**Collaborative palletizing arm with dual gripper**

**Who and why**
- A rental firm leases palletizers to small packers for their busy seasons. Each unit moves site several times a year, runs two shifts and is handled roughly.
- It is a floor station with an arm that takes cartons from a line and stacks them on two pallets while people work beside it.

**Work**
- 16 kg of cartons per lift, as one carton or two that can be released separately
- Each lift covers at least 300 x 300 mm; cartons are 100 to 400 mm tall and stand flush on the pallet
- One pallet on each side, up to 1200 x 1200 mm; stacks to 2.0 m above the floor
- 6 lifts a minute

**Site**
- Floor space at most 2.0 x 1.2 m without pallets; mass at most 500 kg
- Moved by fork truck: tines 150 mm wide at 480 mm centres
- 230 V single phase, at most 3 kW; compressed air at 6 bar
- Dusty packing halls with some splashing: IP54

**Safety**
- No fence: ISO 10218 and ISO/TS 15066
- Controlled stop, then power removed (stop category 1)
- One person can free someone trapped, without mains
- Cartons stay held if power or air fails

**Interfaces and service**
- Tool face to ISO 9409-1-80-6-M8, so that customers can fit their own tools
- A worn drive can be changed in the rental firm's workshop with hand tools

**Volume and cost**
- 400 a year
- Mid-priced: cost matters, but a breakdown on hire costs more than a better part

# The design

**1. The far corner of the pallet sizes the arm**

The pallet starts 315 mm from the station's middle. A 300 mm carton in its outer corner therefore has its centre 1.44 m from the base axis. The tool runs 224 mm beside that axis, so the arm must reach 1.43 m in its own plane.

The cups hang 366 mm below the wrist axis. To lift a 400 mm carton over a finished 2.0 m stack, with 50 mm to spare, the wrist must rise to 2.82 m. For a 100 mm carton on a 140 mm pallet it sinks to 0.61 m.

With the shoulder axis at 1.51 m, the longest stretch is √(1.43² + 1.31²) = 1.94 m. Links of 1060 and 980 mm give 2.04 m, so the elbow stays bent.

**2. A fixed column**

- A gantry over both pallets would be 2 x 1.52 = 3 m wide; the limit is 1.2 m.
- A 1.5 m arm on a lifting column covers only ±0.45 m of height at 1.43 m out. It would need about 1.3 m of lift, with guides that suffer at every move.
- A long arm on a fixed column has neither problem, but pays in shoulder torque.

The column is 203 mm square tube with a 7.9 mm wall. Under 1085 N m its own bend is ML/EI = 0.13 mrad, or 0.3 mm at full reach; the base adds to that.

**3. Six axes**

Four axes with levelling rods would stack flat cartons with two fewer drives. The rods open and close beside people's hands, so I reject them. With six axes, rolling the forearm half a turn also moves the wrist to its other side, which helps beside the cabinet.

**4. One joint design in four gear sizes**

Each joint has a frameless motor, a strain wave gear with its own crossed roller bearing, a spring-applied brake and two encoder rings, all round a hollow shaft. Loads use estimated masses: 16 kg of cartons, 7 kg of gripper, 5.7 kg for the tool joint, 11 kg of forearm, 10.5 kg for the roll joint, and 41 kg from shoulder to elbow.

| Axis | Load, N m | Rated / peak, N m | Gear |
|---|---|---|---|
| Shoulder | 860 at the far corner | 1085 / 1534 | 50, 160:1 |
| Elbow | about 350 with the load plumb, 420 with the gripper held out in line | 435 / 802 | 40, 120:1 |
| Roll | 28.7 x 9.81 x 0.181 = 51, load plumb | 98 / 242 | 32, 100:1 |
| Pitch | 16 for a load 100 mm off centre | 82 / 178 | 25, 80:1 |

- The shoulder's load is (28.7 x 1.43 + 11 x 1.28 + 10.5 x 1.07 + 41 x 0.51) x 9.81. A size 40 gear there may carry only 586 N m on average.
- The base uses the shoulder's drive. It lifts nothing, so its torque is free for swinging the arm.
- The roll joint needs little torque, but its bearing takes about 420 N m of bending. It therefore gets the wrist's motor on a larger gear.
- The tool joint uses the pitch joint's drive.
- The shoulder motor turns at 20 x 161 = 3220 rpm, under its 3300. Its brake holds 14 x 161 = 2250 N m, above the peak torque.

**5. Links that align themselves**

The upper arm is drawn 6061 tube, 152.4 x 6.35 mm; the shoulder's peak torque puts a nominal stress of about 20 MPa in it at the screw holes. The forearm is 101.6 x 4.76 mm, at under 30 MPa there with the elbow's peak torque. Their squared ends butt on machined shoulders, which set the axes. Drawn bores stray, so the spigots have 0.35 mm on the diameter for epoxy. A dowel clocks each end, and radial screws hold it.

**6. Cables inside, air outside**

The harness passes through every joint. It lies in loose coils behind the hubs, except at the roll joint, where it hangs down the forearm. Half a turn over 720 mm of free length at the base is 250°/m; over the pitch joint's 420 mm it is 430°/m, so such turns must stay rare there. The 20 mm air hose cannot follow, as the wrist's bore is 15.9 mm. It runs outside, and four rubber bands hold it so that each loop keeps its length.

**7. Holding flush cartons from above**

Side clamps need gaps that flush stacks don't have, so the gripper uses vacuum. Each of two zones has 21 cups of 38 mm and its own ejector. At -40 kPa a cup pulls 45 N and a full zone 950 N, against 157 N of cartons. On a 300 mm load the cup field, 310 mm wide, overhangs; check valves must then shut the outermost rows, and the other 14 cups of a zone still pull 630 N.

Only 1.4 L is evacuated per zone. At a steady 320 L/min this takes 1.4/5.33 x ln(101/61) = 0.13 s without leaks; an ejector's flow falls as the vacuum deepens, so the real time is longer. The ejectors keep sucking without power. If the air fails, non-return valves shut and the arm sets its load down.

**8. A base that forks can carry**

A folded 6.35 mm channel joins two cross tubes. Between these lies a 1229 mm bay for a 1200 mm pallet. Stops of 80 x 40 mm tube, welded to the skirts, hold the pallet 40 mm off them. Fork notches are 160 mm wide and reach 80 mm above the floor.

The cabinet is 1.9 mm sheet. Doors and panels press their folded edges 2.8 mm into foam, and the fan draws through a filter.

**9. People within reach**

- Motor current and the difference between the two encoders show contact, so there are no torque sensors.
- At 120°/s a load in the far corner moves at 2.09 x 1.44 = 3.0 m/s, too fast for contact under ISO/TS 15066. Safety scanners must slow the arm while anyone is near, and a safety-rated speed monitor must stop it if it stays fast. Where the scanners can see past full pallets, how far their fields reach and which speed is slow enough have to be worked out.
- At a stop the drives brake the arm; 0.5 s later a relay cuts motor power and brake supply.
- A selector and a button open one chosen brake from a battery. An open shoulder brake lets the arm sink onto someone below, and lifting it takes 860/1.43 = 600 N. The battery must therefore drive shoulder and elbow slowly up or down; its size and its circuit have to be worked out.
- The cable plug at the foot stays 28 mm below the turning shoulder, which leaves room for a finger.

**Making 400 a year**

- Frame: S235, laser cut, folded or sawn, then welded and powder coated. Cabinet: DC01, laser cut and folded.
- Joint housings: six shapes in A356, sand cast. Volumes of 400 don't repay die-casting tools. The cores need draft, and the three ends need machining stock.
- Hubs in 7075, shafts in 42CrMo4, motor housings in 6061: turned, with each motor housing's bearing seat and stator bore cut in one chucking.
- Caps: PC-ABS, injection moulded with 1° of draft. The two wrist joints share one shape.
- Vacuum chambers: extruded 6063, sawn and drilled.
- Bands: compression-moulded EPDM.
- Bought: gears, motors, brakes, encoders, bearings, seals, cups, ejectors, controller, touchscreen.

**Assembly and service**

1. Weld the base and column; fit the control boxes.
2. Lower the finished cabinet over the column; fit filters, doors and panels.
3. Screw on the robot plate and foot.
4. Build each drive as a cartridge, slide it into its housing from the cap side and screw it to the inner web. Add hub, encoder, bell and board.
5. Join the arm from the foot outward, threading the harness. Bond the tubes.
6. Set each joint's zero with a pin gauge; close caps and bands.
7. Fit gripper and hose.

To change a drive, take off that joint's cap, unplug the harness and part the arm at the screwed seam; then take off board, bell, encoder, hub and lip seal, undo the gear's screws and draw the cartridge out.

**Check against the brief**

- 16 kg: met by calculation at the far corner, with 860 of the shoulder's 1085 N m. At full stretch the shoulder needs about 1080 N m, which leaves no continuous reserve, so the controller must keep full loads further in.
- Separate release: met, with two independent zones.
- 300 x 300 mm loads: to be tested, as the outer cups overhang by 5 mm.
- Pallets and stack: far corner met, 1.94 m of 2.04. The low row beside the cabinet is tight and to be tested: with a centred 300 mm load the gripper clears the wall by 42 mm if its ejectors point away from it, and by 28 mm if it is turned sideways. The 40 mm pallet stops are there for this: with 12.7 mm stops the gap sideways would be under 1 mm, and would crush fingers.
- 6 lifts a minute: to be tested. Two 95° base swings at 120°/s take 1.6 s of the 10 s, plus speeding up and braking. With people near it is slower; if that misses the rate, will the buyer accept it?
- Floor space: met, 1.73 x 1.04 m over the anchor feet.
- Mass: about 430 kg, estimated (base and column 210, cabinet 105, arm 115); to be weighed.
- Forks: the tines fit, with 5 mm on each side; balance on the truck is to be tested.
- Mains: the cycle is estimated at 48 V x 36 A = 1.7 kW for the arm; to be measured. The supply can give 75 A, or 3.6 kW, for up to 3 s, so the controller must cap the peaks to stay within 3 kW.
- Air: 6 bar suits the regulator, which is rated for 10; the two ejectors use 210 L/min.
- IP54: to be tested.
- No fence: missed until scanners and speed monitor are worked out.
- Freeing someone trapped, without mains: missed until the battery drive is worked out, as an open brake only lets the arm sink.
- Contact forces, stopping, brake release, and grip after power or air loss: to be tested.
- Tool face: met in screws, dowel, 50 mm pilot and 100 mm rim. The joint's seal runs on 110 mm, too wide for tools that centre on the rim, so the flange's front is turned down over 11 mm. The hole for the zero gauge's pin lies in this rim, 60° round from the dowel, which it would otherwise run into.
- Drive change: the seams are screwed, but each change needs a new lip seal; to be tried with hand tools. The bonded arm tubes are not meant to come apart.
- Two shifts and rough handling: not shown. The life of gears, bearings, harness and hose at 6 lifts a minute has to be calculated, and so do the shocks of transport.
- Cost: not costed; whether the machine is mid-priced depends on suppliers' prices, which are still to be asked for.

Weak spots: there are no hard stops, so software alone protects the harness from overtwisting; the joints need stops, or the controller safety-rated axis limits. A 16 kg carton 400 mm tall, tipped level, asks about 106 N m of the pitch joint, and with the forearm level about 450 N m of the elbow, both above their ratings; loads must travel plumb.

The model that follows still lacks the scanners with their speed monitor, the battery drive, and the stops or axis limits. I won't release it until all three are in.

design.py (build123d, millimetres) builds the pieces and their assembly, and ends with product, the parts list, where each made piece names the folder of its shop programs. Its other words: bodies: what moves as one, the first standing still; joins: how the copies of a body hold; joints: a tree, each at 0 in the pose drawn; stops: copies that meet at the end of a range; couples: gears, screws, belts and cables; cables: drawn only; order: each copy with the way it comes from, and how far; show: about six seconds of the product at work; bends: pressed aside as the other moves; yearly: how many are made in a year; spec: the ratings, loads, sizes and flows of such a product; drives: what moves each axis; tools: tool points with their payload; unit: two parts of one bought reducer or screw. Part 1 of 4:

FILE: design.py
"""Collaborative palletizer: a six-axis arm with a two-zone vacuum gripper, on a cabinet with a touchscreen."""

import math
from collections import defaultdict, namedtuple
from functools import cache
from types import SimpleNamespace

from build123d import *


# ---------------------------------------------------------------- the arm's skeleton
MOUNT_Z = 1280          # the arm's mounting face
FOOT_H = 110            # from there to the seam of J1
UPPER_ARM = 1060        # J2 to J3
FOREARM = 980           # J3 to J5
UPPER_RISE = 39         # degrees above level
FORE_LEAN = 23.5        # degrees from plumb
SEAM = 1                # running gap at each joint


def joint_size(name, barrel, gear, motor):
    """One size of joint. z runs from the seam to the cap; the stack is worked out from the widths of its parts."""
    s = SimpleNamespace(name=name, **barrel, **gear, **motor)
    s.z_roller = s.z_spline + s.spline_w
    s.z_seat = s.z_roller - s.web                       # the gear screws bear here
    s.z_brim = s.z_roller + s.roller_w
    s.z_motor = s.z_brim + s.brim_w
    s.z_spigot = s.z_brim + FLEX_WALL + FLEX_ROOM       # the face of the motor housing's spigot in the brim
    s.z_front = s.z_motor - PILOT                       # front rotor bearing, which locates the rotor
    s.z_stator = s.z_front + s.bearing[2] + RING_LAND + 2
    s.z_iron = (s.z_stator + s.winding, s.z_stator + s.stator_l - s.winding)
    s.z_rear = s.z_stator + s.stator_l + 2              # rear rotor bearing
    s.z_plate = s.z_rear + PILOT
    s.z_brake = s.z_rear + s.bearing[2] + WAVE_H + PILOT
    s.z_code = s.z_brake + s.brake_l + 1
    s.z_collar = s.z_code + CODE_HUB + 1 - CODE_SET     # the cable tube's seat for the output code ring begins here
    s.z_roof = s.z_code + CODE_H + CODE_HUB + 1         # the bell's top: underside, upper side
    s.z_bell = s.z_roof + s.tail_bearing[2] + GROMMET_L + 0.5
    s.z_well = s.z_bell - WELL_DEPTH                    # the cap stands here
    s.z_board = s.z_bell + SPACER[1]
    s.z_pocket = s.z_board - PIN_TAIL - PIN_CLEAR
    s.z_face = s.z_spline + 2                           # the hub's inner face
    s.z_wave = (s.z_face + NOSE_SEAL_W + 1.5, s.z_roller + 3)  # the wave generator's hub
    s.can_d = s.stator_d + 2 * s.can_wall
    return s


PILOT = 3               # length of the end plate's spigot, and thickness of the lips that hold the rotor bearings
FLEX_WALL, FLEX_ROOM = 0.8, 1.2  # the flexspline's wall; the room behind its diaphragm, which cones twice in each turn of the motor
WAVE_H = 2              # fitted height of the wave springs
RING_LAND = 4           # the front bearing's seat runs on so far behind it, and its journal so far ahead of the circlip
SNAP_RING = (1.5, 2.3, 1.6, 0.6)  # type SB, behind the front bearing's outer ring: thickness, breadth; width and depth of its groove
O_RING_SQUEEZE, O_RING_ROOM = 0.25, 1.4  # the gears' O-rings: squeeze, and the groove's width in cords
SEAL_W, SEAL_FIT, SEAL_LIP = 8, 0.3, 0.6  # thin-section output seals: width; interference of case and lip on the diameter
NOSE_SEAL_W = 4         # the seal between hub and rotor shaft
CODE_H, CODE_HUB = 10, 5  # the nested code rings, and the hub of each
SET_SCREW, FLAT = (3, 4), 0.5  # in the code rings, and the depth of the flat that it bears on
CODE_SET = 0.5          # each code ring slides so far either way on its flat, to be set with a gauge off the face that the head stands on
BRAKE_PILOT, BRAKE_DOWEL = 2, (3, 8)  # the brake's spigot in the end plate's bore, and the dowel that clocks it
SLOT_FLOAT = 0.5        # a dowel that only clocks a piece has so much room each way along its slot
HEAD_PILOT = (5.5, 1.5)  # each leg of the encoder head ends in a spigot, in a reamed seat in the brake
MASTER_HOLE, MASTER_AT = (4, 6), 270  # a gauge with a pin in this hole and a key in the slot across the seam finds a joint's zero again
BELL_LIP, WELL_DEPTH = 3, 1.5  # the bell's rim round the end plate; the seats of the cap's wells in its top
GROMMET_L, GROMMET_RIM, GROMMET_GRIP = 4.5, 3, 0.6  # length in the bore, rim, and interference on the diameter
TUBE_START = GROMMET_L + 0.5  # the cable tube begins behind the hub's guide bush
BUSH_WALL = 1.2         # that bush leaves the harness free to slide and turn
SPACER = (7, 2)         # spacer rings that set the squeeze of gaskets and thermal pads
SLIP, SLIDE, PRESS, GLUE = 0.06, 0.03, 0.05, 0.06  # on the diameter: play of a pilot and of a close sliding seat, interference, bond line
BEARING_PRESS, BEARING_PLAY = 0.015, 0.03  # k5 journals; G7 seats, the front one bonded and the rear one sliding
BAND_T = 3.5            # the recess for a seam band
STRETCH = 0.02          # rubber bands are moulded this much under their seats
GASKET_T, GASKET_SQUEEZE = 4, 1.3  # closed-cell foam under the caps, which seat on the bells
CAP_WALL, CAP_DRAFT = 3, 1
CAP_STEP = (65, 2)      # the shoulder's cap steps out from its crown to its skirt: how far from the top, and by how much
BOARD_T = 1.6

# The two drive boards: round, with a hole for the harness and notches for the leads. pcd, screw: the cap's wells, which pass through them;
# fixing: their own screws; _r: the faces at which the leads leave the plugs; pad: the thermal pad under the transistors
BIG_BOARD = SimpleNamespace(name="Big", d=160, hole=40, pcd=124, screw=4, fixing=(90, 44), trunk=(16, 26, 14), hub_r=56, branch_r=61, plug=(14, 38, 14), plug_r=70, signal_r=66, pad=(72, 20), pad_y=40)
SMALL_BOARD = SimpleNamespace(name="Little", d=118, hole=24, pcd=82, screw=3, fixing=(60, 26), trunk=(12, 13, 8), hub_r=42, branch_r=45, plug=(8, 22, 8), plug_r=53, signal_r=50, pad=(46, 14), pad_y=31)
SIGNAL_PLUG, BRAKE_PLUG, SIGNAL_Y = (5, 11, 6), (6, 7, 6), 6  # encoder and brake, side by side
BOARD_SCREW, PAD_T = (4, 10), 2.5
PIN_TAIL, PIN_CLEAR, POCKET_R = 2.5, 1.5, 3.5  # the plugs' pins under the board; the room round them in the bell's pockets, and the corners of these

# The harness is three loose lengths side by side: a power core, the signal cable, the return; all fine-stranded for torsion, in FEP for 180 C.
# Diameters for 16 mm2, for 2.5 mm2 and for the four-core tool cable
HEAVY, LIGHT, SINGLE = (SimpleNamespace(name=name, cores=cores) for name, cores in (("heavy", (7, 5, 7)), ("light", (3, 5, 3)), ("single", (4,))))
BEND = 3.1              # radius of a cable's bends, in diameters
LAY = 180               # in the cable tube the outer cores wind so many degrees round the middle one and back, which is their slack for a full turn
COIL_TURNS = 2          # of the service coil behind a hub
STEM_COIL = (14, 4, 5, 34)  # the tool cable's coil in the gripper's stem: radius, turns, pitch, height of its run in and out
CLIP_T, CLIP_H, CLIP_SCREW, CLIP_SCREW_Z = 2, 5, (3, 8), 3.5  # the harness clip on the bell's rim

# The barrels
LARGE_BARREL = dict(barrel="Large", d=228, length=270, wall=5, edge=10, mouth=216, socket=24, hub_d=200, hub_wall=15, seal_h=10, radial=(8, 25, 12), key=6, key_l=24)
MEDIUM_BARREL = dict(barrel="Medium", d=184, length=240, wall=4, edge=10, mouth=172, socket=20, hub_d=160, hub_wall=11, seal_h=7.5, radial=(6, 20, 12), key=6, key_l=20)
SMALL_BARREL = dict(barrel="Small", d=136, length=175, wall=4, edge=8, mouth=112, socket=16, hub_d=110, hub_wall=10, seal_h=7.5, radial=(5, 20, 8), key=6, key_l=20)
# The strain wave gears. _ring: bore and cord of the O-rings in their two mounting faces, between the grease and the screw holes
GEAR_50 = dict(gear=50, ratio=160, gear_d=214, spline_d=175, flex_d=130, z_spline=12, spline_w=29, roller_w=36, brim_w=5, web=12,
               gear_screw=(8, 65, 12), gear_pcd=200, hub_screw=(8, 25, 16), hub_pcd=154, flange=12, spline_ring=(135, 2), brim_ring=(180, 2))
GEAR_40 = dict(gear=40, ratio=120, gear_d=170, spline_d=140, flex_d=104, z_spline=12, spline_w=24, roller_w=30, brim_w=5, web=10,
               gear_screw=(6, 55, 12), gear_pcd=158, hub_screw=(6, 25, 16), hub_pcd=122, flange=12, spline_ring=(108, 1.5), brim_ring=(144, 1.5))
GEAR_32 = dict(gear=32, ratio=100, gear_d=142, spline_d=115, flex_d=83, z_spline=12, spline_w=20, roller_w=26, brim_w=4, web=10,
               gear_screw=(5, 50, 12), gear_pcd=132, hub_screw=(5, 25, 16), hub_pcd=100, flange=10, spline_ring=(88, 1.5), brim_ring=(118, 1.5))
GEAR_25 = dict(gear=25, ratio=80, gear_d=110, spline_d=90, flex_d=64, z_spline=11, spline_w=14, roller_w=23, brim_w=4, web=10,
               gear_screw=(4, 45, 12), gear_pcd=102, hub_screw=(4, 20, 12), hub_pcd=77, flange=9, spline_ring=(68, 1), brim_ring=(92, 1))
# The motors, each with shaft, cable tube, brake and bell. circlip: thickness and breadth, then width and diameter of its groove to DIN 471;
# lead: a motor core (10, 4 and 1.5 mm2) and its radius; rise: where cables pass the bell; trunk: the harness on its branch side
LARGE_MOTOR = dict(motor="Large", bearing=(50, 72, 12), circlip=(2, 5.8, 2.15, 47), shaft_bore=41.275, nose=(45, 52), tube=(38.1, 31.75), tube_seat=37.5, grommet=32, tail_bearing=(35, 44, 5),
                   stator_d=142, stator_l=69, winding=8, rotor_d=90, can_wall=9, can_screw=(4, 25), lead=(6, 62),
                   brake_d=112, brake_l=24, brake_screw=(4, 35), window=58, rise=92, trunk=HEAVY, board=BIG_BOARD)
MEDIUM_MOTOR = dict(motor="Medium", bearing=(45, 68, 12), circlip=(1.75, 4.8, 1.85, 42.5), shaft_bore=34.925, nose=(40, 47), tube=(31.75, 25.4), tube_seat=31, grommet=26, tail_bearing=(30, 37, 4),
                    stator_d=115, stator_l=53, winding=6, rotor_d=74, can_wall=9, can_screw=(4, 25), lead=(4, 51),
                    brake_d=92, brake_l=22, brake_screw=(4, 30), window=46, rise=83, trunk=HEAVY, board=BIG_BOARD)
SMALL_MOTOR = dict(motor="Small", bearing=(30, 42, 7), circlip=(1.5, 3.9, 1.6, 28.6), shaft_bore=22.225, nose=(25, 32), tube=(20.637, 15.875), tube_seat=20, grommet=18, tail_bearing=(20, 27, 4),
                   stator_d=76, stator_l=34, winding=5, rotor_d=48, can_wall=7, can_screw=(3, 16), lead=(2.4, 33.5),
                   brake_d=60, brake_l=14, brake_screw=(3, 20), window=30, rise=60.5, trunk=LIGHT, board=SMALL_BOARD)
LARGE = joint_size("Large", LARGE_BARREL, GEAR_50, LARGE_MOTOR)
MEDIUM = joint_size("Medium", MEDIUM_BARREL, GEAR_40, MEDIUM_MOTOR)
SMALL = joint_size("Small", SMALL_BARREL, GEAR_25, SMALL_MOTOR)
ROLL = joint_size("Roll", MEDIUM_BARREL, GEAR_32, SMALL_MOTOR)  # the forearm asks little torque, but bends the gear's bearing with 420 N m
SIZES = {s.name: s for s in (LARGE, MEDIUM, SMALL, ROLL)}

# Arm tubes: drawn stock, whose squared ends butt on the shoulders and align the axes; depth of the spigots that are bonded in its bore, the radial screws (thread, length, count),
# and the angle of the dowel that clocks each end
UPPER_TUBE = SimpleNamespace(d=152.4, wall=6.35, spigot=60, spigot_wall=9, radial=(6, 16, 12), keys=(0, 0))
FORE_TUBE = SimpleNamespace(d=101.6, wall=4.76, spigot=45, spigot_wall=7, radial=(4, 12, 8), keys=(0, 180))
TUBE_PLAY, TUBE_SCREW, TUBE_KEY = 0.35, 14, (6, 12)  # room for the epoxy on a spigot's diameter, in a bore that strays by 0.2; screws and dowel from the tube's end; the dowel
HOSE_D, HOSE_BAND_W, HOSE_BAND_T = 20, 17, 4
HOSE_BAND_GRIP, EYE_GRIP = 4.4, 0.6  # the hose bands are moulded this much under their tubes, and their eyes under the hose
UPPER_EYES, FORE_EYES = (62, -55), (75, 100)  # degrees round the tubes
TIE_AT, TIE_TURN, TIE_W, TIE_T = 125, -0.7, 9, 1.5  # the white tie round upper arm and hose, from the tube's shoulder end and its eye
TIE_HEAD, TIE_TAIL = 260, 65  # degrees from the hose to its head, and the length of its loose end
# Where the hose hangs between its bands
SHOULDER_LOOP = [("station", (-25, -250, 1268)), ("station", (-85, -345, 1225)), ("turret", (-150, -425, 1285)), ("turret", (-158, -450, 1390)), ("upper arm", (-110, -450, 1505)), ("upper arm", (-66, -432, 1612)), ("upper arm", (-85, -335, 1695))]
ELBOW_LOOP = [("upper arm", (-716, -404, 2202)), ("upper arm", (-822, -448, 2190)), ("upper arm", (-945, -410, 2155)), ("elbow link", (-1020, -310, 2110)), ("elbow link", (-1015, -195, 2110)), ("forearm", (-994, -105, 2086))]
WRIST_LOOP = [("forearm", (-1260, -84, 1380)), ("wrist", (-1325, -185, 1335)), ("wrist", (-1417, -265, 1305)), ("wrist", (-1426, -333, 1243)), ("hand", (-1371, -355, 1195)), ("hand", (-1262, -326, 1160))]

# Housings. branch_z: where the branch leaves the barrel; reach: how far it stands from the axis; takes: the hub or tube on its end;
# neck: its radius at rising distances from the axis; wall: the neck's; blend: the fillet to the barrel; cap: the cap's depth at the branch and opposite it
J1 = SimpleNamespace(name="Base", size=LARGE, branch_z=120, reach=148, takes=LARGE, neck=[(0, 104), (60, 107), (123, 114)], wall=16, blend=10, cap=(12, 72))
J2 = SimpleNamespace(name="Shoulder", size=LARGE, branch_z=112, reach=270, takes=UPPER_TUBE, neck=[(0, 102), (70, 96), (160, 82), (250, 76.2)], wall=12, blend=24, cap=(12, 170))
J3 = SimpleNamespace(name="Elbow", size=MEDIUM, branch_z=94, reach=185, takes=UPPER_TUBE, neck=[(0, 84), (80, 80), (165, 76.2)], wall=6, blend=14, cap=(14, 66))
J4 = SimpleNamespace(name="Roll", size=ROLL, branch_z=130, reach=123, takes=MEDIUM, neck=[(0, 83), (55, 88), (122, 92)], wall=10, blend=8, cap=(14, 66))
J5 = SimpleNamespace(name="Pitch", size=SMALL, branch_z=86, reach=145, takes=FORE_TUBE, neck=[(0, 62), (60, 58), (130, 50.8)], wall=4, blend=18, cap=(14, 52))
J6 = SimpleNamespace(name="Tool", size=SMALL, branch_z=88, reach=94, takes=SMALL, neck=[(0, 61), (42, 65), (93, 68)], wall=4, blend=8, cap=(14, 52))
JOINTS = [J1, J2, J3, J4, J5, J6]
ROOT_L = 100            # the taper from the seam of J4 to the forearm tube
UPPER_TUBE.length = UPPER_ARM - J2.reach - J3.reach
FORE_TUBE.length = FOREARM - J4.branch_z - SEAM - ROOT_L - J5.reach

# Foot
FOOT_D, FOOT_FLANGE, FOOT_BORE = 260, 16, 177.8
FOOT_PCD, FOOT_BOLT = 240, (10, 35, 8)
SCALLOP_D, SCALLOP_R, SCALLOP_H = 44, 125, 46
FOOT_DOWELS = (0, 180)  # degrees: the first places the foot by a reamed hole, the second clocks it by a slot
PORT_Z, PLUG_FLAT, PLUG_HOLES, PLUG_BORE = 48, 105, (32, 40), 32

# Tool flange to ISO 9409-1-80-6-M8
FLANGE_H, FLANGE_PCD, FLANGE_PILOT = 14, 80, 50
FLANGE_RIM = (100, 11)  # diameter and length; behind it the flange is as wide as its seal needs

# Gripper
STEM_L, STEM_D, STEM_BORE, STEM_TOP, STEM_FOOT, STEM_PCD = 142, 42, 36, (100, 12), (70, 10), 56
BRIDGE = (90, 236, 6.35)
CHAMBER = (274, 160, 60)       # one vacuum zone: length, width, height
CHAMBER_WALL, CHAMBER_GAP = 2.2, 4
RAIL, RAIL_Y, PORT_IN, BRIDGE_SCREWS = (10, 15), 27, 6, 64  # screw rails, each on a web, and screw ports in the profile
CUP_RIB, CUP_THREAD = (12, 7), 6  # a rib over each row of cups
GALLERY_H, WEB_NOTCH = 9.6, (8, 12)  # a low gallery over each outer row of cups, and the notches that join it to the middle void
END_CAP_T, END_GASKET_T = 9, 3
CUP_GRID, CUP_PITCH, CUP_D, CUP_H = (7, 3), (40, 54), 38, 56
EJECTOR_HEAD, EJECTOR_BARREL, EJECTOR_THREAD = (64, 44, 28), (30, 160), (32, 16)  # the valve head outside the end cap, the nozzles inside the chamber
EJECTOR_INTAKE = (14, 40)      # across the barrel: diameter, distance from the head
NODE, NODE_Y, NODE_SCREWS = (44, 50, 20), 76, 30  # the bus node that works the ejectors
HOSE_UNION = (26, 28, -12)     # on a block of the node's size, across the stem from it, which anchors the hose: diameter, height, place

# ---------------------------------------------------------------- the station
WIDTH = 550
BASE_X = (-810, 825)
DECK_Z, SKIRT_Z, PLATE_T, PLATE_R = 200, 14, 6.35, 8
CROSS = (203.2, 88.9, 4.76, 1030)      # cross tubes: width, height, wall, length
CROSS_X = (BASE_X[0] + CROSS[0] / 2, BASE_X[1] - CROSS[0] / 2)  # one at each end, with a bay for pallets to 1200 between them
PALLET_STOP, STOP_X = (80, 100, 40, 5), (-420, 440)  # width, height, depth, wall; on the skirts, where they keep a finger's room between gripper and cabinet; with the front cross tube they square the pallet
FORK, FORK_X = (160, 80), (-240, 240)  # notches in the skirts for a fork truck: width, height over the floor
ANCHOR = (250, 90)
COLUMN, COLUMN_WALL = 203.2, 7.94
SOLE, SOLE_T = 290, 12.7
HEAD, HEAD_R, HEAD_T, HEAD_BOLTS = 230, 30, 25.4, 160
ROBOT_PLATE, ROBOT_PLATE_T, ROBOT_PLATE_R, AIR_WAY = 264, 25, 64, 40
CAB_X, CAB_TOP = (-200, 825), 1230
DESK_X, DESK_ANGLE = 350, 33           # where the desk begins to fall, and how steeply
SHEET, BEND_R, LIP = 1.9, 2.5, 60
THIN, THIN_R = 1.21, 1.6               # the sheet of rebates and filter pockets
OPENING_Z, PANEL_X, DOOR_X, DOOR_KNEE = (254, 1100), (-152, 176), (230, 760), 440
DOOR_GAP, DOOR_DEPTH, HINGE_IN = 3, 26, 14
LOCK_AT, LOCK_BODY, LOCK_DROP = (700, 608), (36, 118), 40   # the spindle; the plate, whose middle lies lower
SCREEN, SCREEN_AT = (284, 384), 258    # along the desk and across it; its middle, down the desk
VENT_Z, VENT = 500, (280, 150)
OUTLET_Z = 870                         # the vent in the back
SWITCH_Z = 770
PANEL_HOLE = 22.5                      # IEC 60947-5-1
ENTRY_D, GLAND_D = 20, 32              # the thread of the mains plug and the sockets, and of the gland
ARM_CABLE = 20                         # 2 x 16 mm2 and the signal cores

# ---------------------------------------------------------------- threads and holes
FINE = {16: 1.5}        # the air port
PITCH = {3: 0.5, 4: 0.7, 5: 0.8, 6: 1, 8: 1.25, 10: 1.5, 12: 1.75, **FINE}
TAP_DRILL = {3: 2.5, 4: 3.3, 5: 4.2, 6: 5, 8: 6.8, 10: 8.5, 12: 10.2, 16: 14.5}
CLEAR = {3: 3.4, 4: 4.5, 5: 5.5, 6: 6.6, 8: 9, 10: 11, 12: 13.5}
CAP_HEAD = {3: 5.5, 4: 7, 5: 8.5, 6: 10, 8: 13, 10: 16, 12: 18}
HEX_KEY = {3: 2.5, 4: 3, 5: 4, 6: 5, 8: 6, 10: 8, 12: 10}
SUNK = 0.4              # countersunk heads lie this far under a round face
X, Y, Z = Vector(1, 0, 0), Vector(0, 1, 0), Vector(0, 0, 1)

# kind: "drill", "tap" or "ream"; sink: a countersink's diameter; recess: a counterbore's diameter and depth; point: the drill's angle; beyond: how far it goes past a reamer
Drilling = namedtuple("Drilling", "at along d depth kind through sink recess point beyond", defaults=("drill", True, 0, None, 140, 1.5))


def polar(r, degrees, z=0.0):
    return Vector(r * math.cos(math.radians(degrees)), r * math.sin(math.radians(degrees)), z)


def angles(count, start=None):
    """Evenly spaced, half a step off the x axis unless a start is given."""
    return [(180 / count if start is None else start) + k * 360 / count for k in range(count)]


def circle_of(pcd, count, z, start=None):
    return [polar(pcd / 2, a, z) for a in angles(count, start)]


def corners(dx, dy, z=0.0):
    return [Vector(i * dx / 2, j * dy / 2, z) for i, j in ((-1, -1), (1, -1), (1, 1), (-1, 1))]


def chamfered(points):
    """A polygon whose corners with a third number are broken by that much."""
    out = []
    for before, p, after in zip(points[-1:] + points[:-1], points, points[1:] + points[:1]):
        if len(p) == 2:
            out.append(p)
            continue
        for q in (before, after):
            f = p[2] / math.dist(p[:2], q[:2])
            out.append((p[0] + (q[0] - p[0]) * f, p[1] + (q[1] - p[1]) * f))
    return out


def polygon(points, plane=Plane.XY):
    return Face(Wire.make_polygon([plane.from_local_coords(p) for p in chamfered(list(points))]))


def half_section(points):
    """Radius and height, to be turned about z."""
    return polygon(points, Plane.XZ)


def ring(bore, outside, z0, z1, lead=0):
    edge = (lead,) if lead else ()
    return [(bore / 2, z0, *edge), (outside / 2, z0, *edge), (outside / 2, z1, *edge), (bore / 2, z1, *edge)]


def drilled_depth(h):
    """To the end of the full diameter: a blind thread is drilled three pitches deeper."""
    return h.depth + (0 if h.through else {"tap": 3 * PITCH.get(h.d, 0), "ream": h.beyond, "drill": 0}[h.kind])


def cavities(holes):
    """What the drills take out."""
    out = []
    for h in holes:
        r = h.d / 2
        core = {"tap": TAP_DRILL.get(h.d, 0) / 2, "ream": r - 0.1, "drill": r}[h.kind]
        mouth = [(r, 0)]
        if h.sink:
            mouth = [(h.sink / 2, 0), (r, h.sink / 2 - r)]
        if h.recess:
            mouth = [(h.recess[0] / 2, 0), (h.recess[0] / 2, h.recess[1]), (r, h.recess[1])]
        floor = [(r, h.depth), (0, h.depth)]
        if not h.through:
            deep = drilled_depth(h)
            floor = [(r, h.depth), *([(core, h.depth), (core, deep)] if core < r else []), (0, deep + core / math.tan(math.radians(h.point / 2)))]
        out.append(Plane(h.at, z_dir=h.along) * Rot(0, 0, 37) * Solid.revolve(half_section([(0, -0.3), (mouth[0][0] + 0.3 * bool(h.sink), -0.3), *mouth[1:], *floor]), 360, Axis.Z))
    return out


def clocking_slot(h):
    """In place of a dowel's hole. It points at the axis, so that the dowel's distance from there may stray."""
    with BuildSketch(Plane(h.at, x_dir=Vector(h.at.X, h.at.Y), z_dir=h.along)) as slot:
        SlotCenterToCenter(2 * SLOT_FLOAT, h.d)
    return Solid.extrude(slot.sketch.face(), h.along * h.depth)


def radial_holes(d, z, screws, depth, tapped, frame=Plane.XY):
    """A ring of holes toward the axis, from the diameter d: threads, or seats for countersunk screws."""
    m, _, count = screws
    ways = [(frame.from_local_coords(polar(d / 2, a, z)), frame.from_local_coords(polar(-1, a)) - frame.origin) for a in angles(count)]
    return [Drilling(at, along, m, depth, "tap") if tapped else Drilling(at, along, CLEAR[m], depth, sink=2.24 * m + 2 * SUNK) for at, along in ways]


def radial_places(d, z, screws):
    return [Plane(polar(d / 2 - SUNK, a, z), z_dir=polar(1, a)).location for a in angles(screws[2])]


def seats(holes):
    """Where the screws of these holes bear."""
    return [Plane(h.at + h.along * (h.recess[1] if h.recess else 0), z_dir=-h.along).location for h in holes]


# ---------------------------------------------------------------- housings
RIM_STOCK, BRANCH_STOCK = 30, 100  # barrel and branch are drawn this much too long, then cut at the seam, the slant of the cap and the branch's end
KEY_AT = 0              # degrees: the dowel in each hub that clocks the next link


def branch_end(j):
    """The frame of what sits on a branch: z points away from the barrel."""
    return Plane((j.reach, 0, j.branch_z), x_dir=Z, z_dir=X)


def is_tube(takes):
    return hasattr(takes, "spigot")


def spigot_d(tube):
    return tube.d - 2 * tube.wall - TUBE_PLAY


def cap_plane(j, lift=0.0):
    """The slanted face of a housing under its cap."""
    near, far = j.cap
    slope = (far - near) / j.size.d
    normal = Vector(-slope, 0, 1).normalized()
    return Plane(Vector(0, 0, j.size.length - (near + far) / 2) + normal * lift, x_dir=Vector(1, 0, slope), z_dir=normal)


def branch_section(j, inset, tail):
    """The neck's outline, less inset, then the (distance, radius) points of tail."""
    neck = [Vector(x, 0, j.branch_z + r - inset) for x, r in j.neck]
    rest = [neck[-1], *(Vector(x, 0, j.branch_z + r) for x, r in tail), Vector(tail[-1][0], 0, j.branch_z), Vector(0, 0, j.branch_z), neck[0]]
    curve = Edge.make_spline(neck, tangents=[(neck[1] - neck[0]).normalized(), X])
    return Face(Wire([curve, *(Edge.make_line(a, b) for a, b in zip(rest, rest[1:]))]))


def branch_axis(j):
    return Axis((0, 0, j.branch_z), X)


@cache
def housing_skin(j_index):
    """Barrel and branch, blended, and too long at all three ends."""
    j = JOINTS[j_index]
    s = j.size
    with BuildPart() as skin:
        with Locations((0, 0, -RIM_STOCK)):
            Cylinder(s.d / 2, s.length + 2 * RIM_STOCK, rotation=(0, 0, 180), align=(Align.CENTER, Align.CENTER, Align.MIN))
        revolve(branch_section(j, 0, [(j.reach + BRANCH_STOCK, j.neck[-1][1])]), branch_axis(j))
        crease = [e for e in skin.edges() if e.geom_type == GeomType.BSPLINE and all(abs(math.hypot((e @ t).X, (e @ t).Y) - s.d / 2) < 0.01 for t in (0.2, 0.5, 0.8))]
        fillet(crease, j.blend)
    return skin.part


def branch_bore(j):
    """Where the cored branch narrows behind its machined end, and to what radius."""
    if is_tube(j.takes):
        return j.reach - 6, spigot_d(j.takes) / 2 - j.takes.spigot_wall
    return j.reach - j.takes.socket - 5, j.takes.hub_d / 2 - 5


@cache
def housing_room(j_index, stock=0.0):
    """The cored room. With stock it stands back from the faces that are machined."""
    j = JOINTS[j_index]
    s = j.size
    inside, far = s.d / 2 - s.wall, j.reach + BRANCH_STOCK
    x, r = branch_bore(j)
    pilot = s.z_roller + 6
    lean = 0.035 if stock else 0  # the core's shoulders have draft
    web_r, front_r, pilot_r = s.spline_d / 2 + 2 - stock, s.mouth / 2 - stock, s.gear_d / 2 - stock
    with BuildPart() as branch:
        ease = min(2 * (j.neck[-1][1] - j.wall - r), x - j.neck[0][0] - 30)
        revolve(branch_section(j, j.wall, [(far, j.neck[-1][1] - j.wall)]), branch_axis(j))
        revolve(polygon([(x - ease, r + ease / 2), (x, r), (far + 1, r), (far + 1, s.d), (x - ease, s.d)], Plane((0, 0, j.branch_z), x_dir=X, z_dir=-Y)), branch_axis(j), mode=Mode.SUBTRACT)
        revolve(half_section([(0, -1), (s.d / 2 - 1, -1), (s.d / 2 - 1, pilot + s.wall + 2), (0, pilot + s.wall + 2)]), Axis.Z, mode=Mode.SUBTRACT)
    with BuildPart() as room:
        revolve(half_section([(0, -2 * RIM_STOCK), (front_r, -2 * RIM_STOCK), (front_r, s.z_seat - stock - lean * 12, *[stock] * bool(stock)), (web_r, s.z_seat - stock), (web_r, s.z_roller + stock),
                              (pilot_r, s.z_roller + stock + lean * 12), (pilot_r, pilot - stock), (inside, pilot + inside - s.gear_d / 2), (inside, s.length + 2 * RIM_STOCK), (0, s.length + 2 * RIM_STOCK)]).rotate(Axis.Z, 180), Axis.Z)
        add(branch.part)
    return room.part


def socket_cut(s):
    """The bore for a hub, the recess for the seam band, and all beyond the rim, with the rim at z = 0."""
    far, r = BRANCH_STOCK + 1, s.hub_d / 2
    return [(0, -s.socket), (r, -s.socket), (r, -0.8), (r + 0.8, 0), (s.d / 2 - BAND_T, 0), (s.d / 2 - BAND_T, 2 - s.socket), (s.d / 2 + 1, 2 - s.socket), (s.d / 2 + 1, far), (0, far)]


def socket_holes(s, frame):
    return radial_holes(s.d - 2 * BAND_T, 1 - s.socket / 2, s.radial, (s.d - s.hub_d) / 2, False, frame)


def key_slot(s, frame):
    """The open slot in a socket's rim that takes the hub's dowel."""
    r = s.key / 2 + 0.05
    with BuildSketch(Plane.XY.offset(-(s.socket / 2 + r))) as slot:
        with Locations(polar((s.d + s.hub_d) / 4, KEY_AT)):
            Rectangle((s.d - s.hub_d) / 2 + 4, 2 * r, rotation=KEY_AT)
    return frame * Solid.extrude(slot.sketch.face(), Z * s.socket)


def spigot_holes(tube, frame):
    key = Drilling(frame.from_local_coords((spigot_d(tube) / 2, 0, TUBE_SCREW)), -frame.x_dir, TUBE_KEY[0], tube.spigot_wall + 1, "ream")
    return radial_holes(spigot_d(tube), TUBE_SCREW, tube.radial, tube.spigot_wall + 1, True, frame) + [key]


def gear_holes(s):
    return [Drilling(at, Z, CLEAR[s.gear_screw[0]], s.web) for at in circle_of(s.gear_pcd, s.gear_screw[2], s.z_seat)]


def master_hole(s):
    return Drilling(polar(s.d / 2, MASTER_AT, s.z_seat + s.web / 2), polar(-1, MASTER_AT), *MASTER_HOLE, "ream", False, beyond=0.5)


def branch_holes(j):
    return (spigot_holes if is_tube(j.takes) else socket_holes)(j.takes, branch_end(j))


def make_housing(j):
    s, t, index, end = j.size, j.takes, JOINTS.index(j), branch_end(j)
    seal_r = s.hub_d / 2 + s.seal_h
    with BuildPart() as housing:
        add(housing_skin(index))
        add(housing_room(index), mode=Mode.SUBTRACT)
        split(bisect_by=cap_plane(j), keep=Keep.BOTTOM)
        revolve(half_section([(0, -2 * RIM_STOCK), (s.d, -2 * RIM_STOCK), (s.d, 0), (seal_r + 0.6, 0), (seal_r, 0.6), (seal_r, SEAL_W), (0, SEAL_W)]), Axis.Z, mode=Mode.SUBTRACT)
        if is_tube(t):
            r = spigot_d(t) / 2
            cut = [(0, t.spigot), (r - 1, t.spigot), (r, t.spigot - 1), (r, 0), (t.d / 2 + 2, 0), (t.d / 2 + 2, BRANCH_STOCK + 1), (0, BRANCH_STOCK + 1)]
            revolve(end * half_section(cut), branch_axis(j), mode=Mode.SUBTRACT)
        else:
            revolve(end * half_section(socket_cut(t)), branch_axis(j), mode=Mode.SUBTRACT)
            add(key_slot(t, end), mode=Mode.SUBTRACT)
        add(cavities(gear_holes(s) + branch_holes(j) + [master_hole(s)]), mode=Mode.SUBTRACT)
    return housing.part


# ---------------------------------------------------------------- caps
CAP_SEAT = 3            # wall under a cap screw's head


def cap_body(j, inset):
    """The cap's drafted outside, or with inset its inside, running on past the rim."""
    s, lean = j.size, math.tan(math.radians(CAP_DRAFT))
    deep = j.cap[1] + 10
    r = s.d / 2 - lean * sum(j.cap) / 4 - inset
    at, by = CAP_STEP[0] + inset / 2, CAP_STEP[1]
    wall = [(deep, 0), (at + by, 0), (at, by), (inset, by)] if j is J2 else [(deep, 0), (inset, 0)]
    with BuildPart() as body:
        revolve(half_section([(0, s.length - deep), *((r + lean * down - less, s.length - down) for down, less in wall), (0, s.length - inset)]), Axis.Z)
        fillet(body.edges().filter_by(GeomType.CIRCLE).sort_by(Axis.Z)[-1], s.edge - inset)
    return body.part


def well_d(b):
    """The foot of a cap's screw well."""
    return CAP_HEAD[b.screw] + 4.8


def cap_wells(s):
    """The four screw wells, which stand in seats on the bell: their walls, and the room for the screws."""
    m, lean = s.board.screw, math.tan(math.radians(CAP_DRAFT))
    z0, r = s.z_well, CAP_HEAD[m] / 2 + 0.6
    top = r + lean * (s.length + 1 - z0 - CAP_SEAT)
    roof = s.length - CAP_WALL
    wall = [(0, z0), (well_d(s.board) / 2, z0, 0.3), (top + 1.8, roof - 1.2), (top + 2.15, roof - 0.35), (top + 3, roof), (top + 3, roof + 1), (0, roof + 1)]
    room = [(0, z0), (CLEAR[m] / 2, z0), (CLEAR[m] / 2, z0 + CAP_SEAT), (r, z0 + CAP_SEAT, 0.5), (top, s.length + 1), (0, s.length + 1)]
    return [[Pos(at) * Solid.revolve(half_section(p), 360, Axis.Z) for at in circle_of(s.board.pcd, 4, 0)] for p in (wall, room)]


def make_cap(j):
    walls, rooms = cap_wells(j.size)
    with BuildPart() as cap:
        add(cap_body(j, 0))
        add(cap_body(j, CAP_WALL), mode=Mode.SUBTRACT)
        split(bisect_by=cap_plane(j, GASKET_T - GASKET_SQUEEZE), keep=Keep.TOP)
        add(walls)
        add(rooms, mode=Mode.SUBTRACT)
    return cap.part


def make_cap_gasket(j):
    s, stretch = j.size, 1 / cap_plane(j).z_dir.Z
    with BuildPart() as gasket:
        with BuildSketch():
            Ellipse((s.d / 2 - 0.5) * stretch, s.d / 2 - 0.5)
            Ellipse((s.d / 2 - s.wall - 1) * stretch, s.d / 2 - s.wall - 1, mode=Mode.SUBTRACT)
        extrude(amount=GASKET_T)
    return gasket.part


# ---------------------------------------------------------------- links
def tube_holes(tube):
    ends = (TUBE_SCREW, tube.length - TUBE_SCREW)
    keys = [Drilling(polar(tube.d / 2, a, z), polar(-1, a), TUBE_KEY[0], tube.wall + 1, "ream") for z, a in zip(ends, tube.keys)]
    return [h for z in ends for h in radial_holes(tube.d, z, tube.radial, tube.wall + 1, False)] + keys


def make_arm_tube(tube):
    with BuildPart() as part:
        revolve(half_section(ring(tube.d - 2 * tube.wall, tube.d, 0, tube.length)), Axis.Z)
        add(cavities(tube_holes(tube)), mode=Mode.SUBTRACT)
    return part.part


ROOT_SHOULDER, ROOT_KNEE = 26, (68, 62)  # the forearm root is straight so far, then tapers through this radius and distance
ROOT_END = Plane((0, 0, -ROOT_L), x_dir=X, z_dir=-Z)


def root_profile():
    """The socket's rim is at z = 0, and the forearm lies below."""
    s, t = MEDIUM, FORE_TUBE
    r, tip = spigot_d(t) / 2, -ROOT_L - t.spigot
    return [(s.hub_d / 2, -s.socket), (s.hub_d / 2, 0, 0.8), (s.d / 2 - BAND_T, 0), (s.d / 2 - BAND_T, 2 - s.socket), (s.d / 2, 2 - s.socket), (s.d / 2, -ROOT_SHOULDER, 4),
            (ROOT_KNEE[0], -ROOT_KNEE[1], 10), (t.d / 2 + 2, -ROOT_L), (r, -ROOT_L), (r, tip, 1), (r - t.spigot_wall, tip, 1), (r - t.spigot_wall, 4 - ROOT_L),
            (ROOT_KNEE[0] - 7, 3 - ROOT_KNEE[1]), (s.hub_d / 2 - 4, -s.socket - 6), (s.hub_d / 2 - 4, -s.socket)]


def root_holes():
    return socket_holes(MEDIUM, Plane.XY) + spigot_holes(FORE_TUBE, ROOT_END)


def make_forearm_root():
    with BuildPart() as root:
        revolve(half_section(root_profile()), Axis.Z)
        add(key_slot(MEDIUM, Plane.XY), mode=Mode.SUBTRACT)
        add(cavities(root_holes()), mode=Mode.SUBTRACT)
    return root.part


def make_seam_band(s):
    with BuildPart() as band:
        revolve(half_section(ring((s.d - 2 * BAND_T) * (1 - STRETCH), s.d, 2 - s.socket, 0)), Axis.Z)
    return band.part


def eye_r(tube):
    return tube.d / 2 + HOSE_BAND_T + HOSE_D / 2 + 0.5


def make_hose_band(tube):
    """Covers the tube's screws, and grips the hose in its eye, so that each loop keeps its length."""
    with BuildPart() as band:
        with BuildSketch() as outline:
            Circle(tube.d / 2 + HOSE_BAND_T)
            with Locations((eye_r(tube), 0)):
                Circle(HOSE_D / 2 + 0.5 + HOSE_BAND_T)
            fillet([v for v in outline.vertices() if abs(v.Y) > 1], 3)
            Circle((tube.d - HOSE_BAND_GRIP) / 2, mode=Mode.SUBTRACT)
            with Locations((eye_r(tube), 0)):
                Circle((HOSE_D - EYE_GRIP) / 2, mode=Mode.SUBTRACT)
        extrude(amount=HOSE_BAND_W)
    return band.part


def make_cable_tie():
    """Round the upper arm and its hose."""
    tube, hose, r = UPPER_TUBE.d / 2, HOSE_D / 2, eye_r(UPPER_TUBE)
    lean = math.degrees(math.acos((tube - hose) / r))
    with BuildPart() as tie:
        with BuildSketch():
            for grow, mode in ((TIE_T, Mode.ADD), (0, Mode.SUBTRACT)):
                Circle(tube + grow, mode=mode)
                with Locations((r, 0)):
                    Circle(hose + grow, mode=mode)
                add(Face(Wire.make_polygon([polar(tube + grow, -lean), X * r + polar(hose + grow, -lean), X * r + polar(hose + grow, lean), polar(tube + grow, lean)])), mode=mode)
            with Locations(Rot(0, 0, TIE_HEAD) * Pos(tube + TIE_T / 2, 0)):
                Rectangle(8, 12, align=(Align.MIN, Align.CENTER))  # its head
                Rectangle(TIE_TAIL, TIE_T, align=(Align.MIN, Align.CENTER))
        extrude(amount=TIE_W)
    return tie.part


AIR_Z, AIR_FACE = 38, (32, 1.5)  # the hose's fitting, in a port to ISO 9974-1, M16x1.5; its spot face
FOOT_RIM = Plane((0, 0, FOOT_H - SEAM), x_dir=-Y, z_dir=Z)


def foot_profile():
    s, top = LARGE, FOOT_H - SEAM
    return [(FOOT_BORE / 2, 0, 1), (FOOT_D / 2, 0, 1), (FOOT_D / 2, FOOT_FLANGE, 1.5), (s.d / 2, FOOT_FLANGE), (s.d / 2, top - s.socket + 2), (s.d / 2 - BAND_T, top - s.socket + 2),
            (s.d / 2 - BAND_T, top), (s.hub_d / 2, top, 0.8), (s.hub_d / 2, top - s.socket), (FOOT_BORE / 2, top - s.socket)]


def foot_bolt_holes():
    return [Drilling(at, -Z, CLEAR[FOOT_BOLT[0]], FOOT_FLANGE) for at in circle_of(FOOT_PCD, FOOT_BOLT[2], FOOT_FLANGE)]


def foot_dowel_holes():
    return [Drilling(polar(FOOT_PCD / 2 - 10, a), Z, 8, 11, "ream", False) for a in FOOT_DOWELS]


def foot_dowel_seats():
    """In the sole: the hole, and the slot."""
    hole, slot = foot_dowel_holes()
    return hole, slot._replace(d=slot.d + SLIDE)


def foot_side_holes():
    wall = PLUG_FLAT - FOOT_BORE / 2
    plug = [Drilling(Vector(-PLUG_FLAT, p.X, PORT_Z + p.Y), X, 4, 9, "tap", False) for p in corners(*PLUG_HOLES)]
    return [Drilling(Vector(-PLUG_FLAT, 0, PORT_Z), X, PLUG_BORE, wall + 2), *plug,
            Drilling(Vector(0, -LARGE.d / 2, AIR_Z), Y, 16, (LARGE.d - FOOT_BORE) / 2 + 1, "tap", recess=AIR_FACE)]


PLUG_PAD = (FOOT_FLANGE + 6, FOOT_H - SEAM - LARGE.socket - 8)  # the flat for the base socket: from, to


def make_foot():
    hole, slot = foot_dowel_seats()
    with BuildPart() as foot:
        revolve(half_section(foot_profile()), Axis.Z)
        with BuildSketch(Plane.XY.offset(FOOT_FLANGE)):
            with Locations(*circle_of(2 * SCALLOP_R, FOOT_BOLT[2], 0)):
                Circle(SCALLOP_D / 2)
        extrude(amount=SCALLOP_H, mode=Mode.SUBTRACT)
        with Locations((-PLUG_FLAT, 0, PLUG_PAD[0])):
            Box(20, LARGE.d, PLUG_PAD[1] - PLUG_PAD[0], align=(Align.MAX, Align.CENTER, Align.MIN), mode=Mode.SUBTRACT)
        add(key_slot(LARGE, FOOT_RIM), mode=Mode.SUBTRACT)
        add(clocking_slot(slot), mode=Mode.SUBTRACT)
        add(cavities(foot_bolt_holes() + [hole] + foot_side_holes() + socket_holes(LARGE, FOOT_RIM)), mode=Mode.SUBTRACT)
    return foot.part


# ---------------------------------------------------------------- inside the joints
# Degrees from the branch. The motor's screws and all leads lie in the windows between the bell's legs
CAN_SCREWS, BRAKE_SCREWS, BRAKE_KEY, HEAD_LEGS, BELL_SCREWS = 0, (90, 210, 330), 45, (0, 180), (30, 150, 210, 330)
HUB_SIDE, MOTOR_SIDE, SIGNAL_SIDE, OUTLET_SIDE = 180, 90, 270, 270
SENSOR_LEAD = 2         # from the winding's thermistor
FLEX_PILOT = 2          # the hub's pilot in the circular spline is this much over the flexspline
HEAD_GAP, HEAD_PLATE, HEAD_SINK = 0.8, 3.2, 5  # the encoder head over its rings, and how deep its screws' heads lie


def hub_inner_face(s):
    """With the pilot for the gear, a boss for the seal on the rotor shaft, and the seat of the cable tube."""
    r, pilot, seal, top = (s.hub_d - SLIP) / 2, (s.flex_d + FLEX_PILOT - SLIP) / 2, s.nose[1] / 2, s.z_face + NOSE_SEAL_W
    return [(r, SEAL_W + 0.5, 1), (s.spline_d / 2, SEAL_W + 0.5), (s.spline_d / 2, s.z_spline), (pilot, s.z_spline), (pilot, s.z_face, 0.4),
            (seal + 3, s.z_face), (seal + 3, top, 0.3), (seal, top, 0.5), (seal, s.z_face), (s.tube_seat / 2, s.z_face, 0.5), (s.tube_seat / 2, TUBE_START), (s.grommet / 2, TUBE_START)]


def hub_profile(s):
    r, z0 = (s.hub_d - SLIP) / 2, -SEAM - s.socket
    return [(s.grommet / 2, 0, 0.5), (s.hub_d / 2 - s.hub_wall, 0, 1), (s.hub_d / 2 - s.hub_wall, z0, 0.5), (r, z0, 0.8), *hub_inner_face(s)]


def hub_screw_holes(s):
    return [Drilling(at, Z, CLEAR[s.hub_screw[0]], s.z_spline) for at in circle_of(s.hub_pcd, s.hub_screw[2], 0)]


def hub_key_hole(s):
    return Drilling(polar(s.hub_d / 2, KEY_AT, -SEAM - s.socket / 2), polar(-1, KEY_AT), s.key, s.hub_wall + 1, "ream")


def hub_radial_holes(s):
    return radial_holes(s.hub_d, -s.socket / 2, s.radial, s.hub_wall + 1, True) + [hub_key_hole(s)]


def make_hub(s):
    with BuildPart() as hub:
        revolve(half_section(hub_profile(s)), Axis.Z)
        add(cavities(hub_screw_holes(s) + hub_radial_holes(s)), mode=Mode.SUBTRACT)
    return hub.part


def flange_profile():
    s = SMALL
    return [(s.grommet / 2, 6 - FLANGE_H, 0.5), (FLANGE_PILOT / 2, 6 - FLANGE_H), (FLANGE_PILOT / 2, -FLANGE_H, 0.5), (FLANGE_RIM[0] / 2, -FLANGE_H, 1), (FLANGE_RIM[0] / 2, FLANGE_RIM[1] - FLANGE_H),
            ((s.hub_d - SLIP) / 2, FLANGE_RIM[1] - FLANGE_H, 0.5), *hub_inner_face(s)]


def flange_holes():
    """ISO 9409-1-80-6-M8, with the screws to the gear sunk between its threads."""
    s, m = SMALL, SMALL.hub_screw[0]
    gear = [Drilling(at, Z, CLEAR[m], FLANGE_H + s.z_spline, recess=(8, FLANGE_H)) for at in circle_of(s.hub_pcd, s.hub_screw[2], -FLANGE_H)]
    return gear + [Drilling(at, Z, 8, 15, "tap", False) for at in circle_of(FLANGE_PCD, 6, -FLANGE_H)] + [Drilling(polar(FLANGE_PCD / 2, 0, -FLANGE_H), Z, 8, 9, "ream", False)]


def flange_master_hole():
    """The flange has no slot, so the gauge takes a second pin here, clear of the dowel and between the screws."""
    return Drilling(polar(FLANGE_RIM[0] / 2, 60, -FLANGE_H / 2), polar(-1, 60), *MASTER_HOLE, "ream", False, beyond=0.5)


def make_tool_flange():
    with BuildPart() as flange:
        revolve(half_section(flange_profile()), Axis.Z)
        add(cavities(flange_holes() + [flange_master_hole()]), mode=Mode.SUBTRACT)
    return flange.part


def cable_tube_profile(s):
    """Bonded in the hub; its far end carries the output code ring, and slides into the bearing in the bell."""
    outside, bore, seat = s.tube[0] / 2, s.tube[1] / 2, (s.tube_seat - GLUE) / 2
    collar, journal, end = (s.tube_seat - SLIDE) / 2, (s.tail_bearing[0] - SLIDE) / 2, s.z_roof + s.tail_bearing[2]
    step = [(collar, s.z_roof - 0.5, 0.2), (journal, s.z_roof - 0.5)] if journal < collar else []
    return [(bore, TUBE_START, 0.3), (seat, TUBE_START, 0.3), (seat, s.z_face + 1), (outside, s.z_face + 1), (outside, s.z_collar), (collar, s.z_collar), *step, (journal, end, 0.3), (bore, end, 0.3)]


def flat_cut(x, z0, z1):
    """What is milled away for a set screw's flat, x from the axis."""
    return Solid.make_box(x, 2 * x, z1 - z0, Plane((x, -x, z0)))


def tube_flat(s):
    return s.tube_seat / 2 - FLAT, s.z_code + CODE_H, s.z_code + CODE_H + CODE_HUB


def make_cable_tube(s):
    with BuildPart() as tube:
        revolve(half_section(cable_tube_profile(s)), Axis.Z)
        add(flat_cut(*tube_flat(s)), mode=Mode.SUBTRACT)
    return tube.part


def circlip_groove(s):
    """Diameter, from, to. The circlip lies on the front flank, and takes the gear's thrust toward the motor."""
    t, _, width, d = s.circlip
    return d, s.z_front - t, s.z_front - t + width


def journal_start(s):
    return circlip_groove(s)[1] - RING_LAND

def rotor_shaft_profile(s):
    """Seats from the front: seal, wave generator, bearing, magnet rotor, bearing, brake disc, code ring."""
    d, _, w = s.bearing
    steps = [(s.nose[0], s.z_wave[0]), (d - 2 + PRESS, s.z_wave[1]), (d - 0.5, journal_start(s)), (d + BEARING_PRESS, s.z_front + w), (d + 7, s.z_iron[0]), (d + 4 - GLUE, s.z_rear),
             (d + BEARING_PRESS, s.z_brake + 1), (d - 2 + PRESS, s.z_code - CODE_SET), (d - 4 - SLIDE, s.z_code + CODE_HUB)]
    z, before = s.z_face + 0.8, 0
    points = [(s.shaft_bore / 2, z, 0.3)]
    for k, (dia, to) in enumerate(steps):
        after = steps[k + 1][0] if k + 1 < len(steps) else 0
        points += [(dia / 2, z, *([0.3] if dia > before + 1 else [])), (dia / 2, to, *([0.3] if dia > after + 1 else []))]
        z, before = to, dia
    return points + [(s.shaft_bore / 2, z, 0.3)]


def shaft_flat(s):
    return s.bearing[0] / 2 - 2 - FLAT, s.z_code, s.z_code + CODE_HUB


def make_rotor_shaft(s):
    d, z0, z1 = circlip_groove(s)
    with BuildPart() as shaft:
        revolve(half_section(rotor_shaft_profile(s)), Axis.Z)
        revolve(half_section(ring(d, s.bearing[1], z0, z1)), Axis.Z, mode=Mode.SUBTRACT)
        add(flat_cut(*shaft_flat(s)), mode=Mode.SUBTRACT)
    return shaft.part


def bearing_lip(bearing):
    """The bore of a shoulder that touches only the outer ring."""
    return bearing[1] - round(0.25 * (bearing[1] - bearing[0]))


def motor_housing_profile(s):
    pilot, seat, z0 = (s.spline_d - SLIP) / 2, (s.bearing[1] + BEARING_PLAY) / 2, s.z_front - PILOT
    boss = s.bearing[1] / 2 + 4
    return [(bearing_lip(s.bearing) / 2, z0, 0.3), (boss, z0, 0.5), (boss, s.z_spigot), (pilot, s.z_spigot, 0.5), (pilot, s.z_motor),
            (s.gear_d / 2 + 0.5, s.z_motor, 0.5), (s.gear_d / 2 + 0.5, s.z_motor + s.flange, 0.5), (s.can_d / 2, s.z_motor + s.flange),
            (s.can_d / 2, s.z_plate, 0.5), (s.stator_d / 2, s.z_plate, 0.6), (s.stator_d / 2, s.z_iron[0]), (s.stator_d / 2 - 2, s.z_iron[0]), (s.stator_d / 2 - 2, s.z_stator - 2),
            (seat, s.z_stator - 2, 0.5), (seat, s.z_front), (bearing_lip(s.bearing) / 2, s.z_front)]


def snap_ring_groove(s):
    """Diameter, from, to. The ring lies on the rear flank."""
    t, _, width, depth = SNAP_RING
    end = s.z_front + s.bearing[2] + t
    return s.bearing[1] + 2 * depth, end - width, end


def can_screw_points(s, z):
    return circle_of(s.stator_d + s.can_wall, 4, z, CAN_SCREWS)


def motor_housing_holes(s):
    m, length = s.can_screw
    return ([Drilling(at, Z, s.gear_screw[0], s.flange, "tap") for at in circle_of(s.gear_pcd, s.gear_screw[2], s.z_motor)]
            + [Drilling(at, -Z, m, length - (s.z_brake - s.z_plate) + 2, "tap", False) for at in can_screw_points(s, s.z_plate)])


def make_motor_housing(s):
    with BuildPart() as can:
        revolve(half_section(motor_housing_profile(s)), Axis.Z)
        revolve(half_section(ring(s.bearing[0], *snap_ring_groove(s))), Axis.Z, mode=Mode.SUBTRACT)
        add(cavities(motor_housing_holes(s)), mode=Mode.SUBTRACT)
    return can.part


def end_plate_profile(s):
    pilot, seat, floor = (s.stator_d - SLIP) / 2, (s.bearing[1] + BEARING_PLAY) / 2, s.z_brake - PILOT
    return [(seat, s.z_rear, 0.5), (pilot, s.z_rear, 0.5), (pilot, s.z_plate), (s.can_d / 2, s.z_plate, 0.3), (s.can_d / 2, s.z_brake, 0.5), (bearing_lip(s.bearing) / 2, s.z_brake, 0.3), (bearing_lip(s.bearing) / 2, floor), (seat, floor)]


def brake_screw_points(s, z):
    return [polar(s.brake_d / 2 - 1.4 * s.brake_screw[0], a, z) for a in BRAKE_SCREWS]


def brake_dowel_hole(s):
    return Drilling(polar(s.brake_d / 2 - 1.4 * s.brake_screw[0], BRAKE_KEY, s.z_brake), -Z, BRAKE_DOWEL[0], 5, "ream", False)


def bell_screw_points(s, z):
    return [polar((s.stator_d + s.can_wall) / 2, a, z) for a in BELL_SCREWS]


def motor_leads(s):
    """The three cores and the thermistor's lead, side by side: place and diameter."""
    d = s.lead[0]
    return [(k * (d + 2.5), size) for k, size in enumerate((d, d, d, SENSOR_LEAD), -1)]


def end_plate_holes(s):
    deep, rim = s.z_brake - s.z_rear, s.z_brake - s.z_plate
    return ([Drilling(at, -Z, CLEAR[s.can_screw[0]], rim) for at in can_screw_points(s, s.z_brake)]
            + [Drilling(at, -Z, s.brake_screw[0], deep, "tap") for at in brake_screw_points(s, s.z_brake)]
            + [Drilling(at, -Z, s.brake_screw[0], rim, "tap") for at in bell_screw_points(s, s.z_brake)]
            + [Drilling(Vector(s.lead[1], y, s.z_brake).rotate(Axis.Z, MOTOR_SIDE), -Z, d + 1, deep) for y, d in motor_leads(s)] + [brake_dowel_hole(s)])


def make_end_plate(s):
    with BuildPart() as plate:
        revolve(half_section(end_plate_profile(s)), Axis.Z)
        add(cavities(end_plate_holes(s)), mode=Mode.SUBTRACT)
    return plate.part


def bell_r(s):
    return s.can_d / 2 + BELL_LIP


def bell_bore(s):
    return s.stator_d - 4


def bell_profile(s):
    """The bell stands on the end plate, over brake and encoder. It carries the cable tube's bearing, the cap and the drive board, whose heat it leads down to the housing."""
    pilot, outside, hole = (s.can_d + SLIP) / 2, bell_r(s), s.grommet / 2
    seat, lip, floor = (s.tail_bearing[1] - BEARING_PRESS) / 2, bearing_lip(s.tail_bearing) / 2, s.z_roof + s.tail_bearing[2]
    return [(pilot, s.z_brake - PILOT, 0.5), (outside, s.z_brake - PILOT, 0.3), (outside, s.z_bell, 0.5), (hole, s.z_bell, 0.5), (hole, floor + 0.5), (lip, floor + 0.5), (lip, floor), (seat, floor),
            (seat, s.z_roof, 0.4), (bell_bore(s) / 2, s.z_roof), (bell_bore(s) / 2, s.z_brake, 0.3), (pilot, s.z_brake)]


def bell_top_holes(s):
    """Counterbores for its own screws, seats and threads for the cap, and threads for the board."""
    b, t = s.board, s.z_bell - s.z_roof
    through = b.pcd < bell_bore(s)  # else the cap's threads end in the legs
    return ([Drilling(at, -Z, CAP_HEAD[s.brake_screw[0]] + 1, s.z_bell - s.z_brake - s.brake_l, through=False, point=180) for at in bell_screw_points(s, s.z_bell)]
            + [Drilling(at, -Z, b.screw, t if through else t + 2, "tap", through, recess=(well_d(b) + 0.4, WELL_DEPTH)) for at in circle_of(b.pcd, 4, s.z_bell)]
            + [Drilling(at, -Z, BOARD_SCREW[0], t, "tap") for at in corners(*b.fixing, s.z_bell)])


def bell_leg_holes(s):
    return [Drilling(at, Z, CLEAR[s.brake_screw[0]], s.brake_l) for at in bell_screw_points(s, s.z_brake)]


def clip_thread(s):
    return Drilling(Vector(bell_r(s), 0, s.z_roof + CLIP_SCREW_Z), -X, CLIP_SCREW[0], CLIP_SCREW[1] - 0.5, "tap", False)


def pin_pockets(b):
    """Under the plugs, open to the bell's rim: angle, where it begins, width."""
    signal = SMALL_BOARD.hub_r if b is BIG_BOARD else b.signal_r - BRAKE_PLUG[0]  # on the big board the outlet lies in it too
    rooms = [(HUB_SIDE, b.hub_r, b.trunk[1]), (0, b.branch_r - b.trunk[0], b.trunk[1]), (MOTOR_SIDE, b.plug_r - b.plug[0], b.plug[1]), (SIGNAL_SIDE, signal, 2 * SIGNAL_Y + SIGNAL_PLUG[1])]
    return [(angle, r - PIN_CLEAR, width + 2 * PIN_CLEAR) for angle, r, width in rooms]


def make_bell(s):
    with BuildPart() as bell:
        revolve(half_section(bell_profile(s)), Axis.Z)
        with BuildSketch(Plane.XY.offset(s.z_roof)):
            Rectangle(s.d, s.window)
            Rectangle(s.window, s.d)
        extrude(amount=-s.length, mode=Mode.SUBTRACT)
        with BuildSketch(Plane.XY.offset(s.z_pocket)):
            for angle, r, width in pin_pockets(s.board):
                with Locations(Rot(0, 0, angle) * Pos(r + s.d / 4, 0)):
                    RectangleRounded(s.d / 2, width, POCKET_R)
        extrude(amount=s.z_bell - s.z_pocket, mode=Mode.SUBTRACT)
        add(cavities(bell_top_holes(s) + bell_leg_holes(s) + [clip_thread(s)]), mode=Mode.SUBTRACT)
    return bell.part


def board_notches(b):
    """Where leads come up past the edge: angle, radius of the floor, width."""
    return [(0, b.branch_r + 1, b.trunk[1] + 4), (MOTOR_SIDE, b.plug_r + 1, b.plug[1] + 2), (SIGNAL_SIDE, b.signal_r + 1, 2 * SIGNAL_Y + 8)]


def make_drive_board(b):
    with BuildPart() as board:
        with BuildSketch():
            Circle(b.d / 2)
            Circle(b.hole / 2, mode=Mode.SUBTRACT)
            for angle, r, width in board_notches(b):
                with Locations(Rot(0, 0, angle) * Pos(r + b.d / 4, 0)):
                    RectangleRounded(b.d / 2, width, 1.5, mode=Mode.SUBTRACT)
            with Locations(*circle_of(b.pcd, 4, 0)):
                Circle(well_d(b) / 2 + 0.8, mode=Mode.SUBTRACT)
            with Locations(*corners(*b.fixing)):
                Circle(BOARD_SCREW[0] / 2 + 0.15, mode=Mode.SUBTRACT)
        extrude(amount=BOARD_T)
    return board.part


def plug_places(b):
    """All on top of the board, each with its lead leaving along its x. The outlet is the big board's fused plug for the light harness."""
    facing = lambda angle, r, size, y=0: Rot(0, 0, angle) * Pos(r - size[0] / 2, y, BOARD_T)
    return dict(hub=facing(HUB_SIDE + 180, -b.hub_r, b.trunk), branch=facing(0, b.branch_r, b.trunk), outlet=facing(OUTLET_SIDE + 180, -SMALL_BOARD.hub_r, SMALL_BOARD.trunk),
                motor=facing(MOTOR_SIDE, b.plug_r, b.plug), brake=facing(SIGNAL_SIDE, b.signal_r, BRAKE_PLUG, SIGNAL_Y), code=facing(SIGNAL_SIDE, b.signal_r, SIGNAL_PLUG, -SIGNAL_Y))


# Bought parts of a joint
def turned(points, holes=()):
    with BuildPart() as part:
        revolve(half_section(points), Axis.Z)
        if holes:
            add(cavities(holes), mode=Mode.SUBTRACT)
    return part.part


def plain(holes):
    """Threads of a bought part, drawn to their depth."""
    return [h._replace(kind="drill", through=True) for h in holes]


def spline_threads(s):
    return [Drilling(at, Z, s.hub_screw[0], s.spline_w - 1, "tap") for at in circle_of(s.hub_pcd, s.hub_screw[2], s.z_spline)]


def gear_bores(s):
    return [Drilling(at, Z, CLEAR[s.gear_screw[0]], s.roller_w + s.brim_w) for at in circle_of(s.gear_pcd, s.gear_screw[2], s.z_roller)]


def o_ring_groove(size, z, way):
    """In the face at z, from the inside outward; way is where the metal lies."""
    bore, cord = size
    r0, r1, floor = (bore + cord - O_RING_ROOM * cord) / 2, (bore + cord + O_RING_ROOM * cord) / 2, z + way * cord * (1 - O_RING_SQUEEZE)
    return [(r0, z), (r0, floor), (r1, floor), (r1, z)]


def make_o_ring(bore, cord):
    with BuildPart() as part:
        Torus((bore + cord) / 2, cord / 2)
    return part.part


def make_circular_spline(s):
    bore, pilot = s.flex_d / 2 + 0.1, (s.flex_d + FLEX_PILOT) / 2
    return turned([(pilot, s.z_spline), *o_ring_groove(s.spline_ring, s.z_spline, 1), (s.spline_d / 2, s.z_spline), (s.spline_d / 2, s.z_roller),
                   (bore, s.z_roller), (bore, s.z_spline + 2.5), (pilot, s.z_spline + 2.5)], plain(spline_threads(s)))
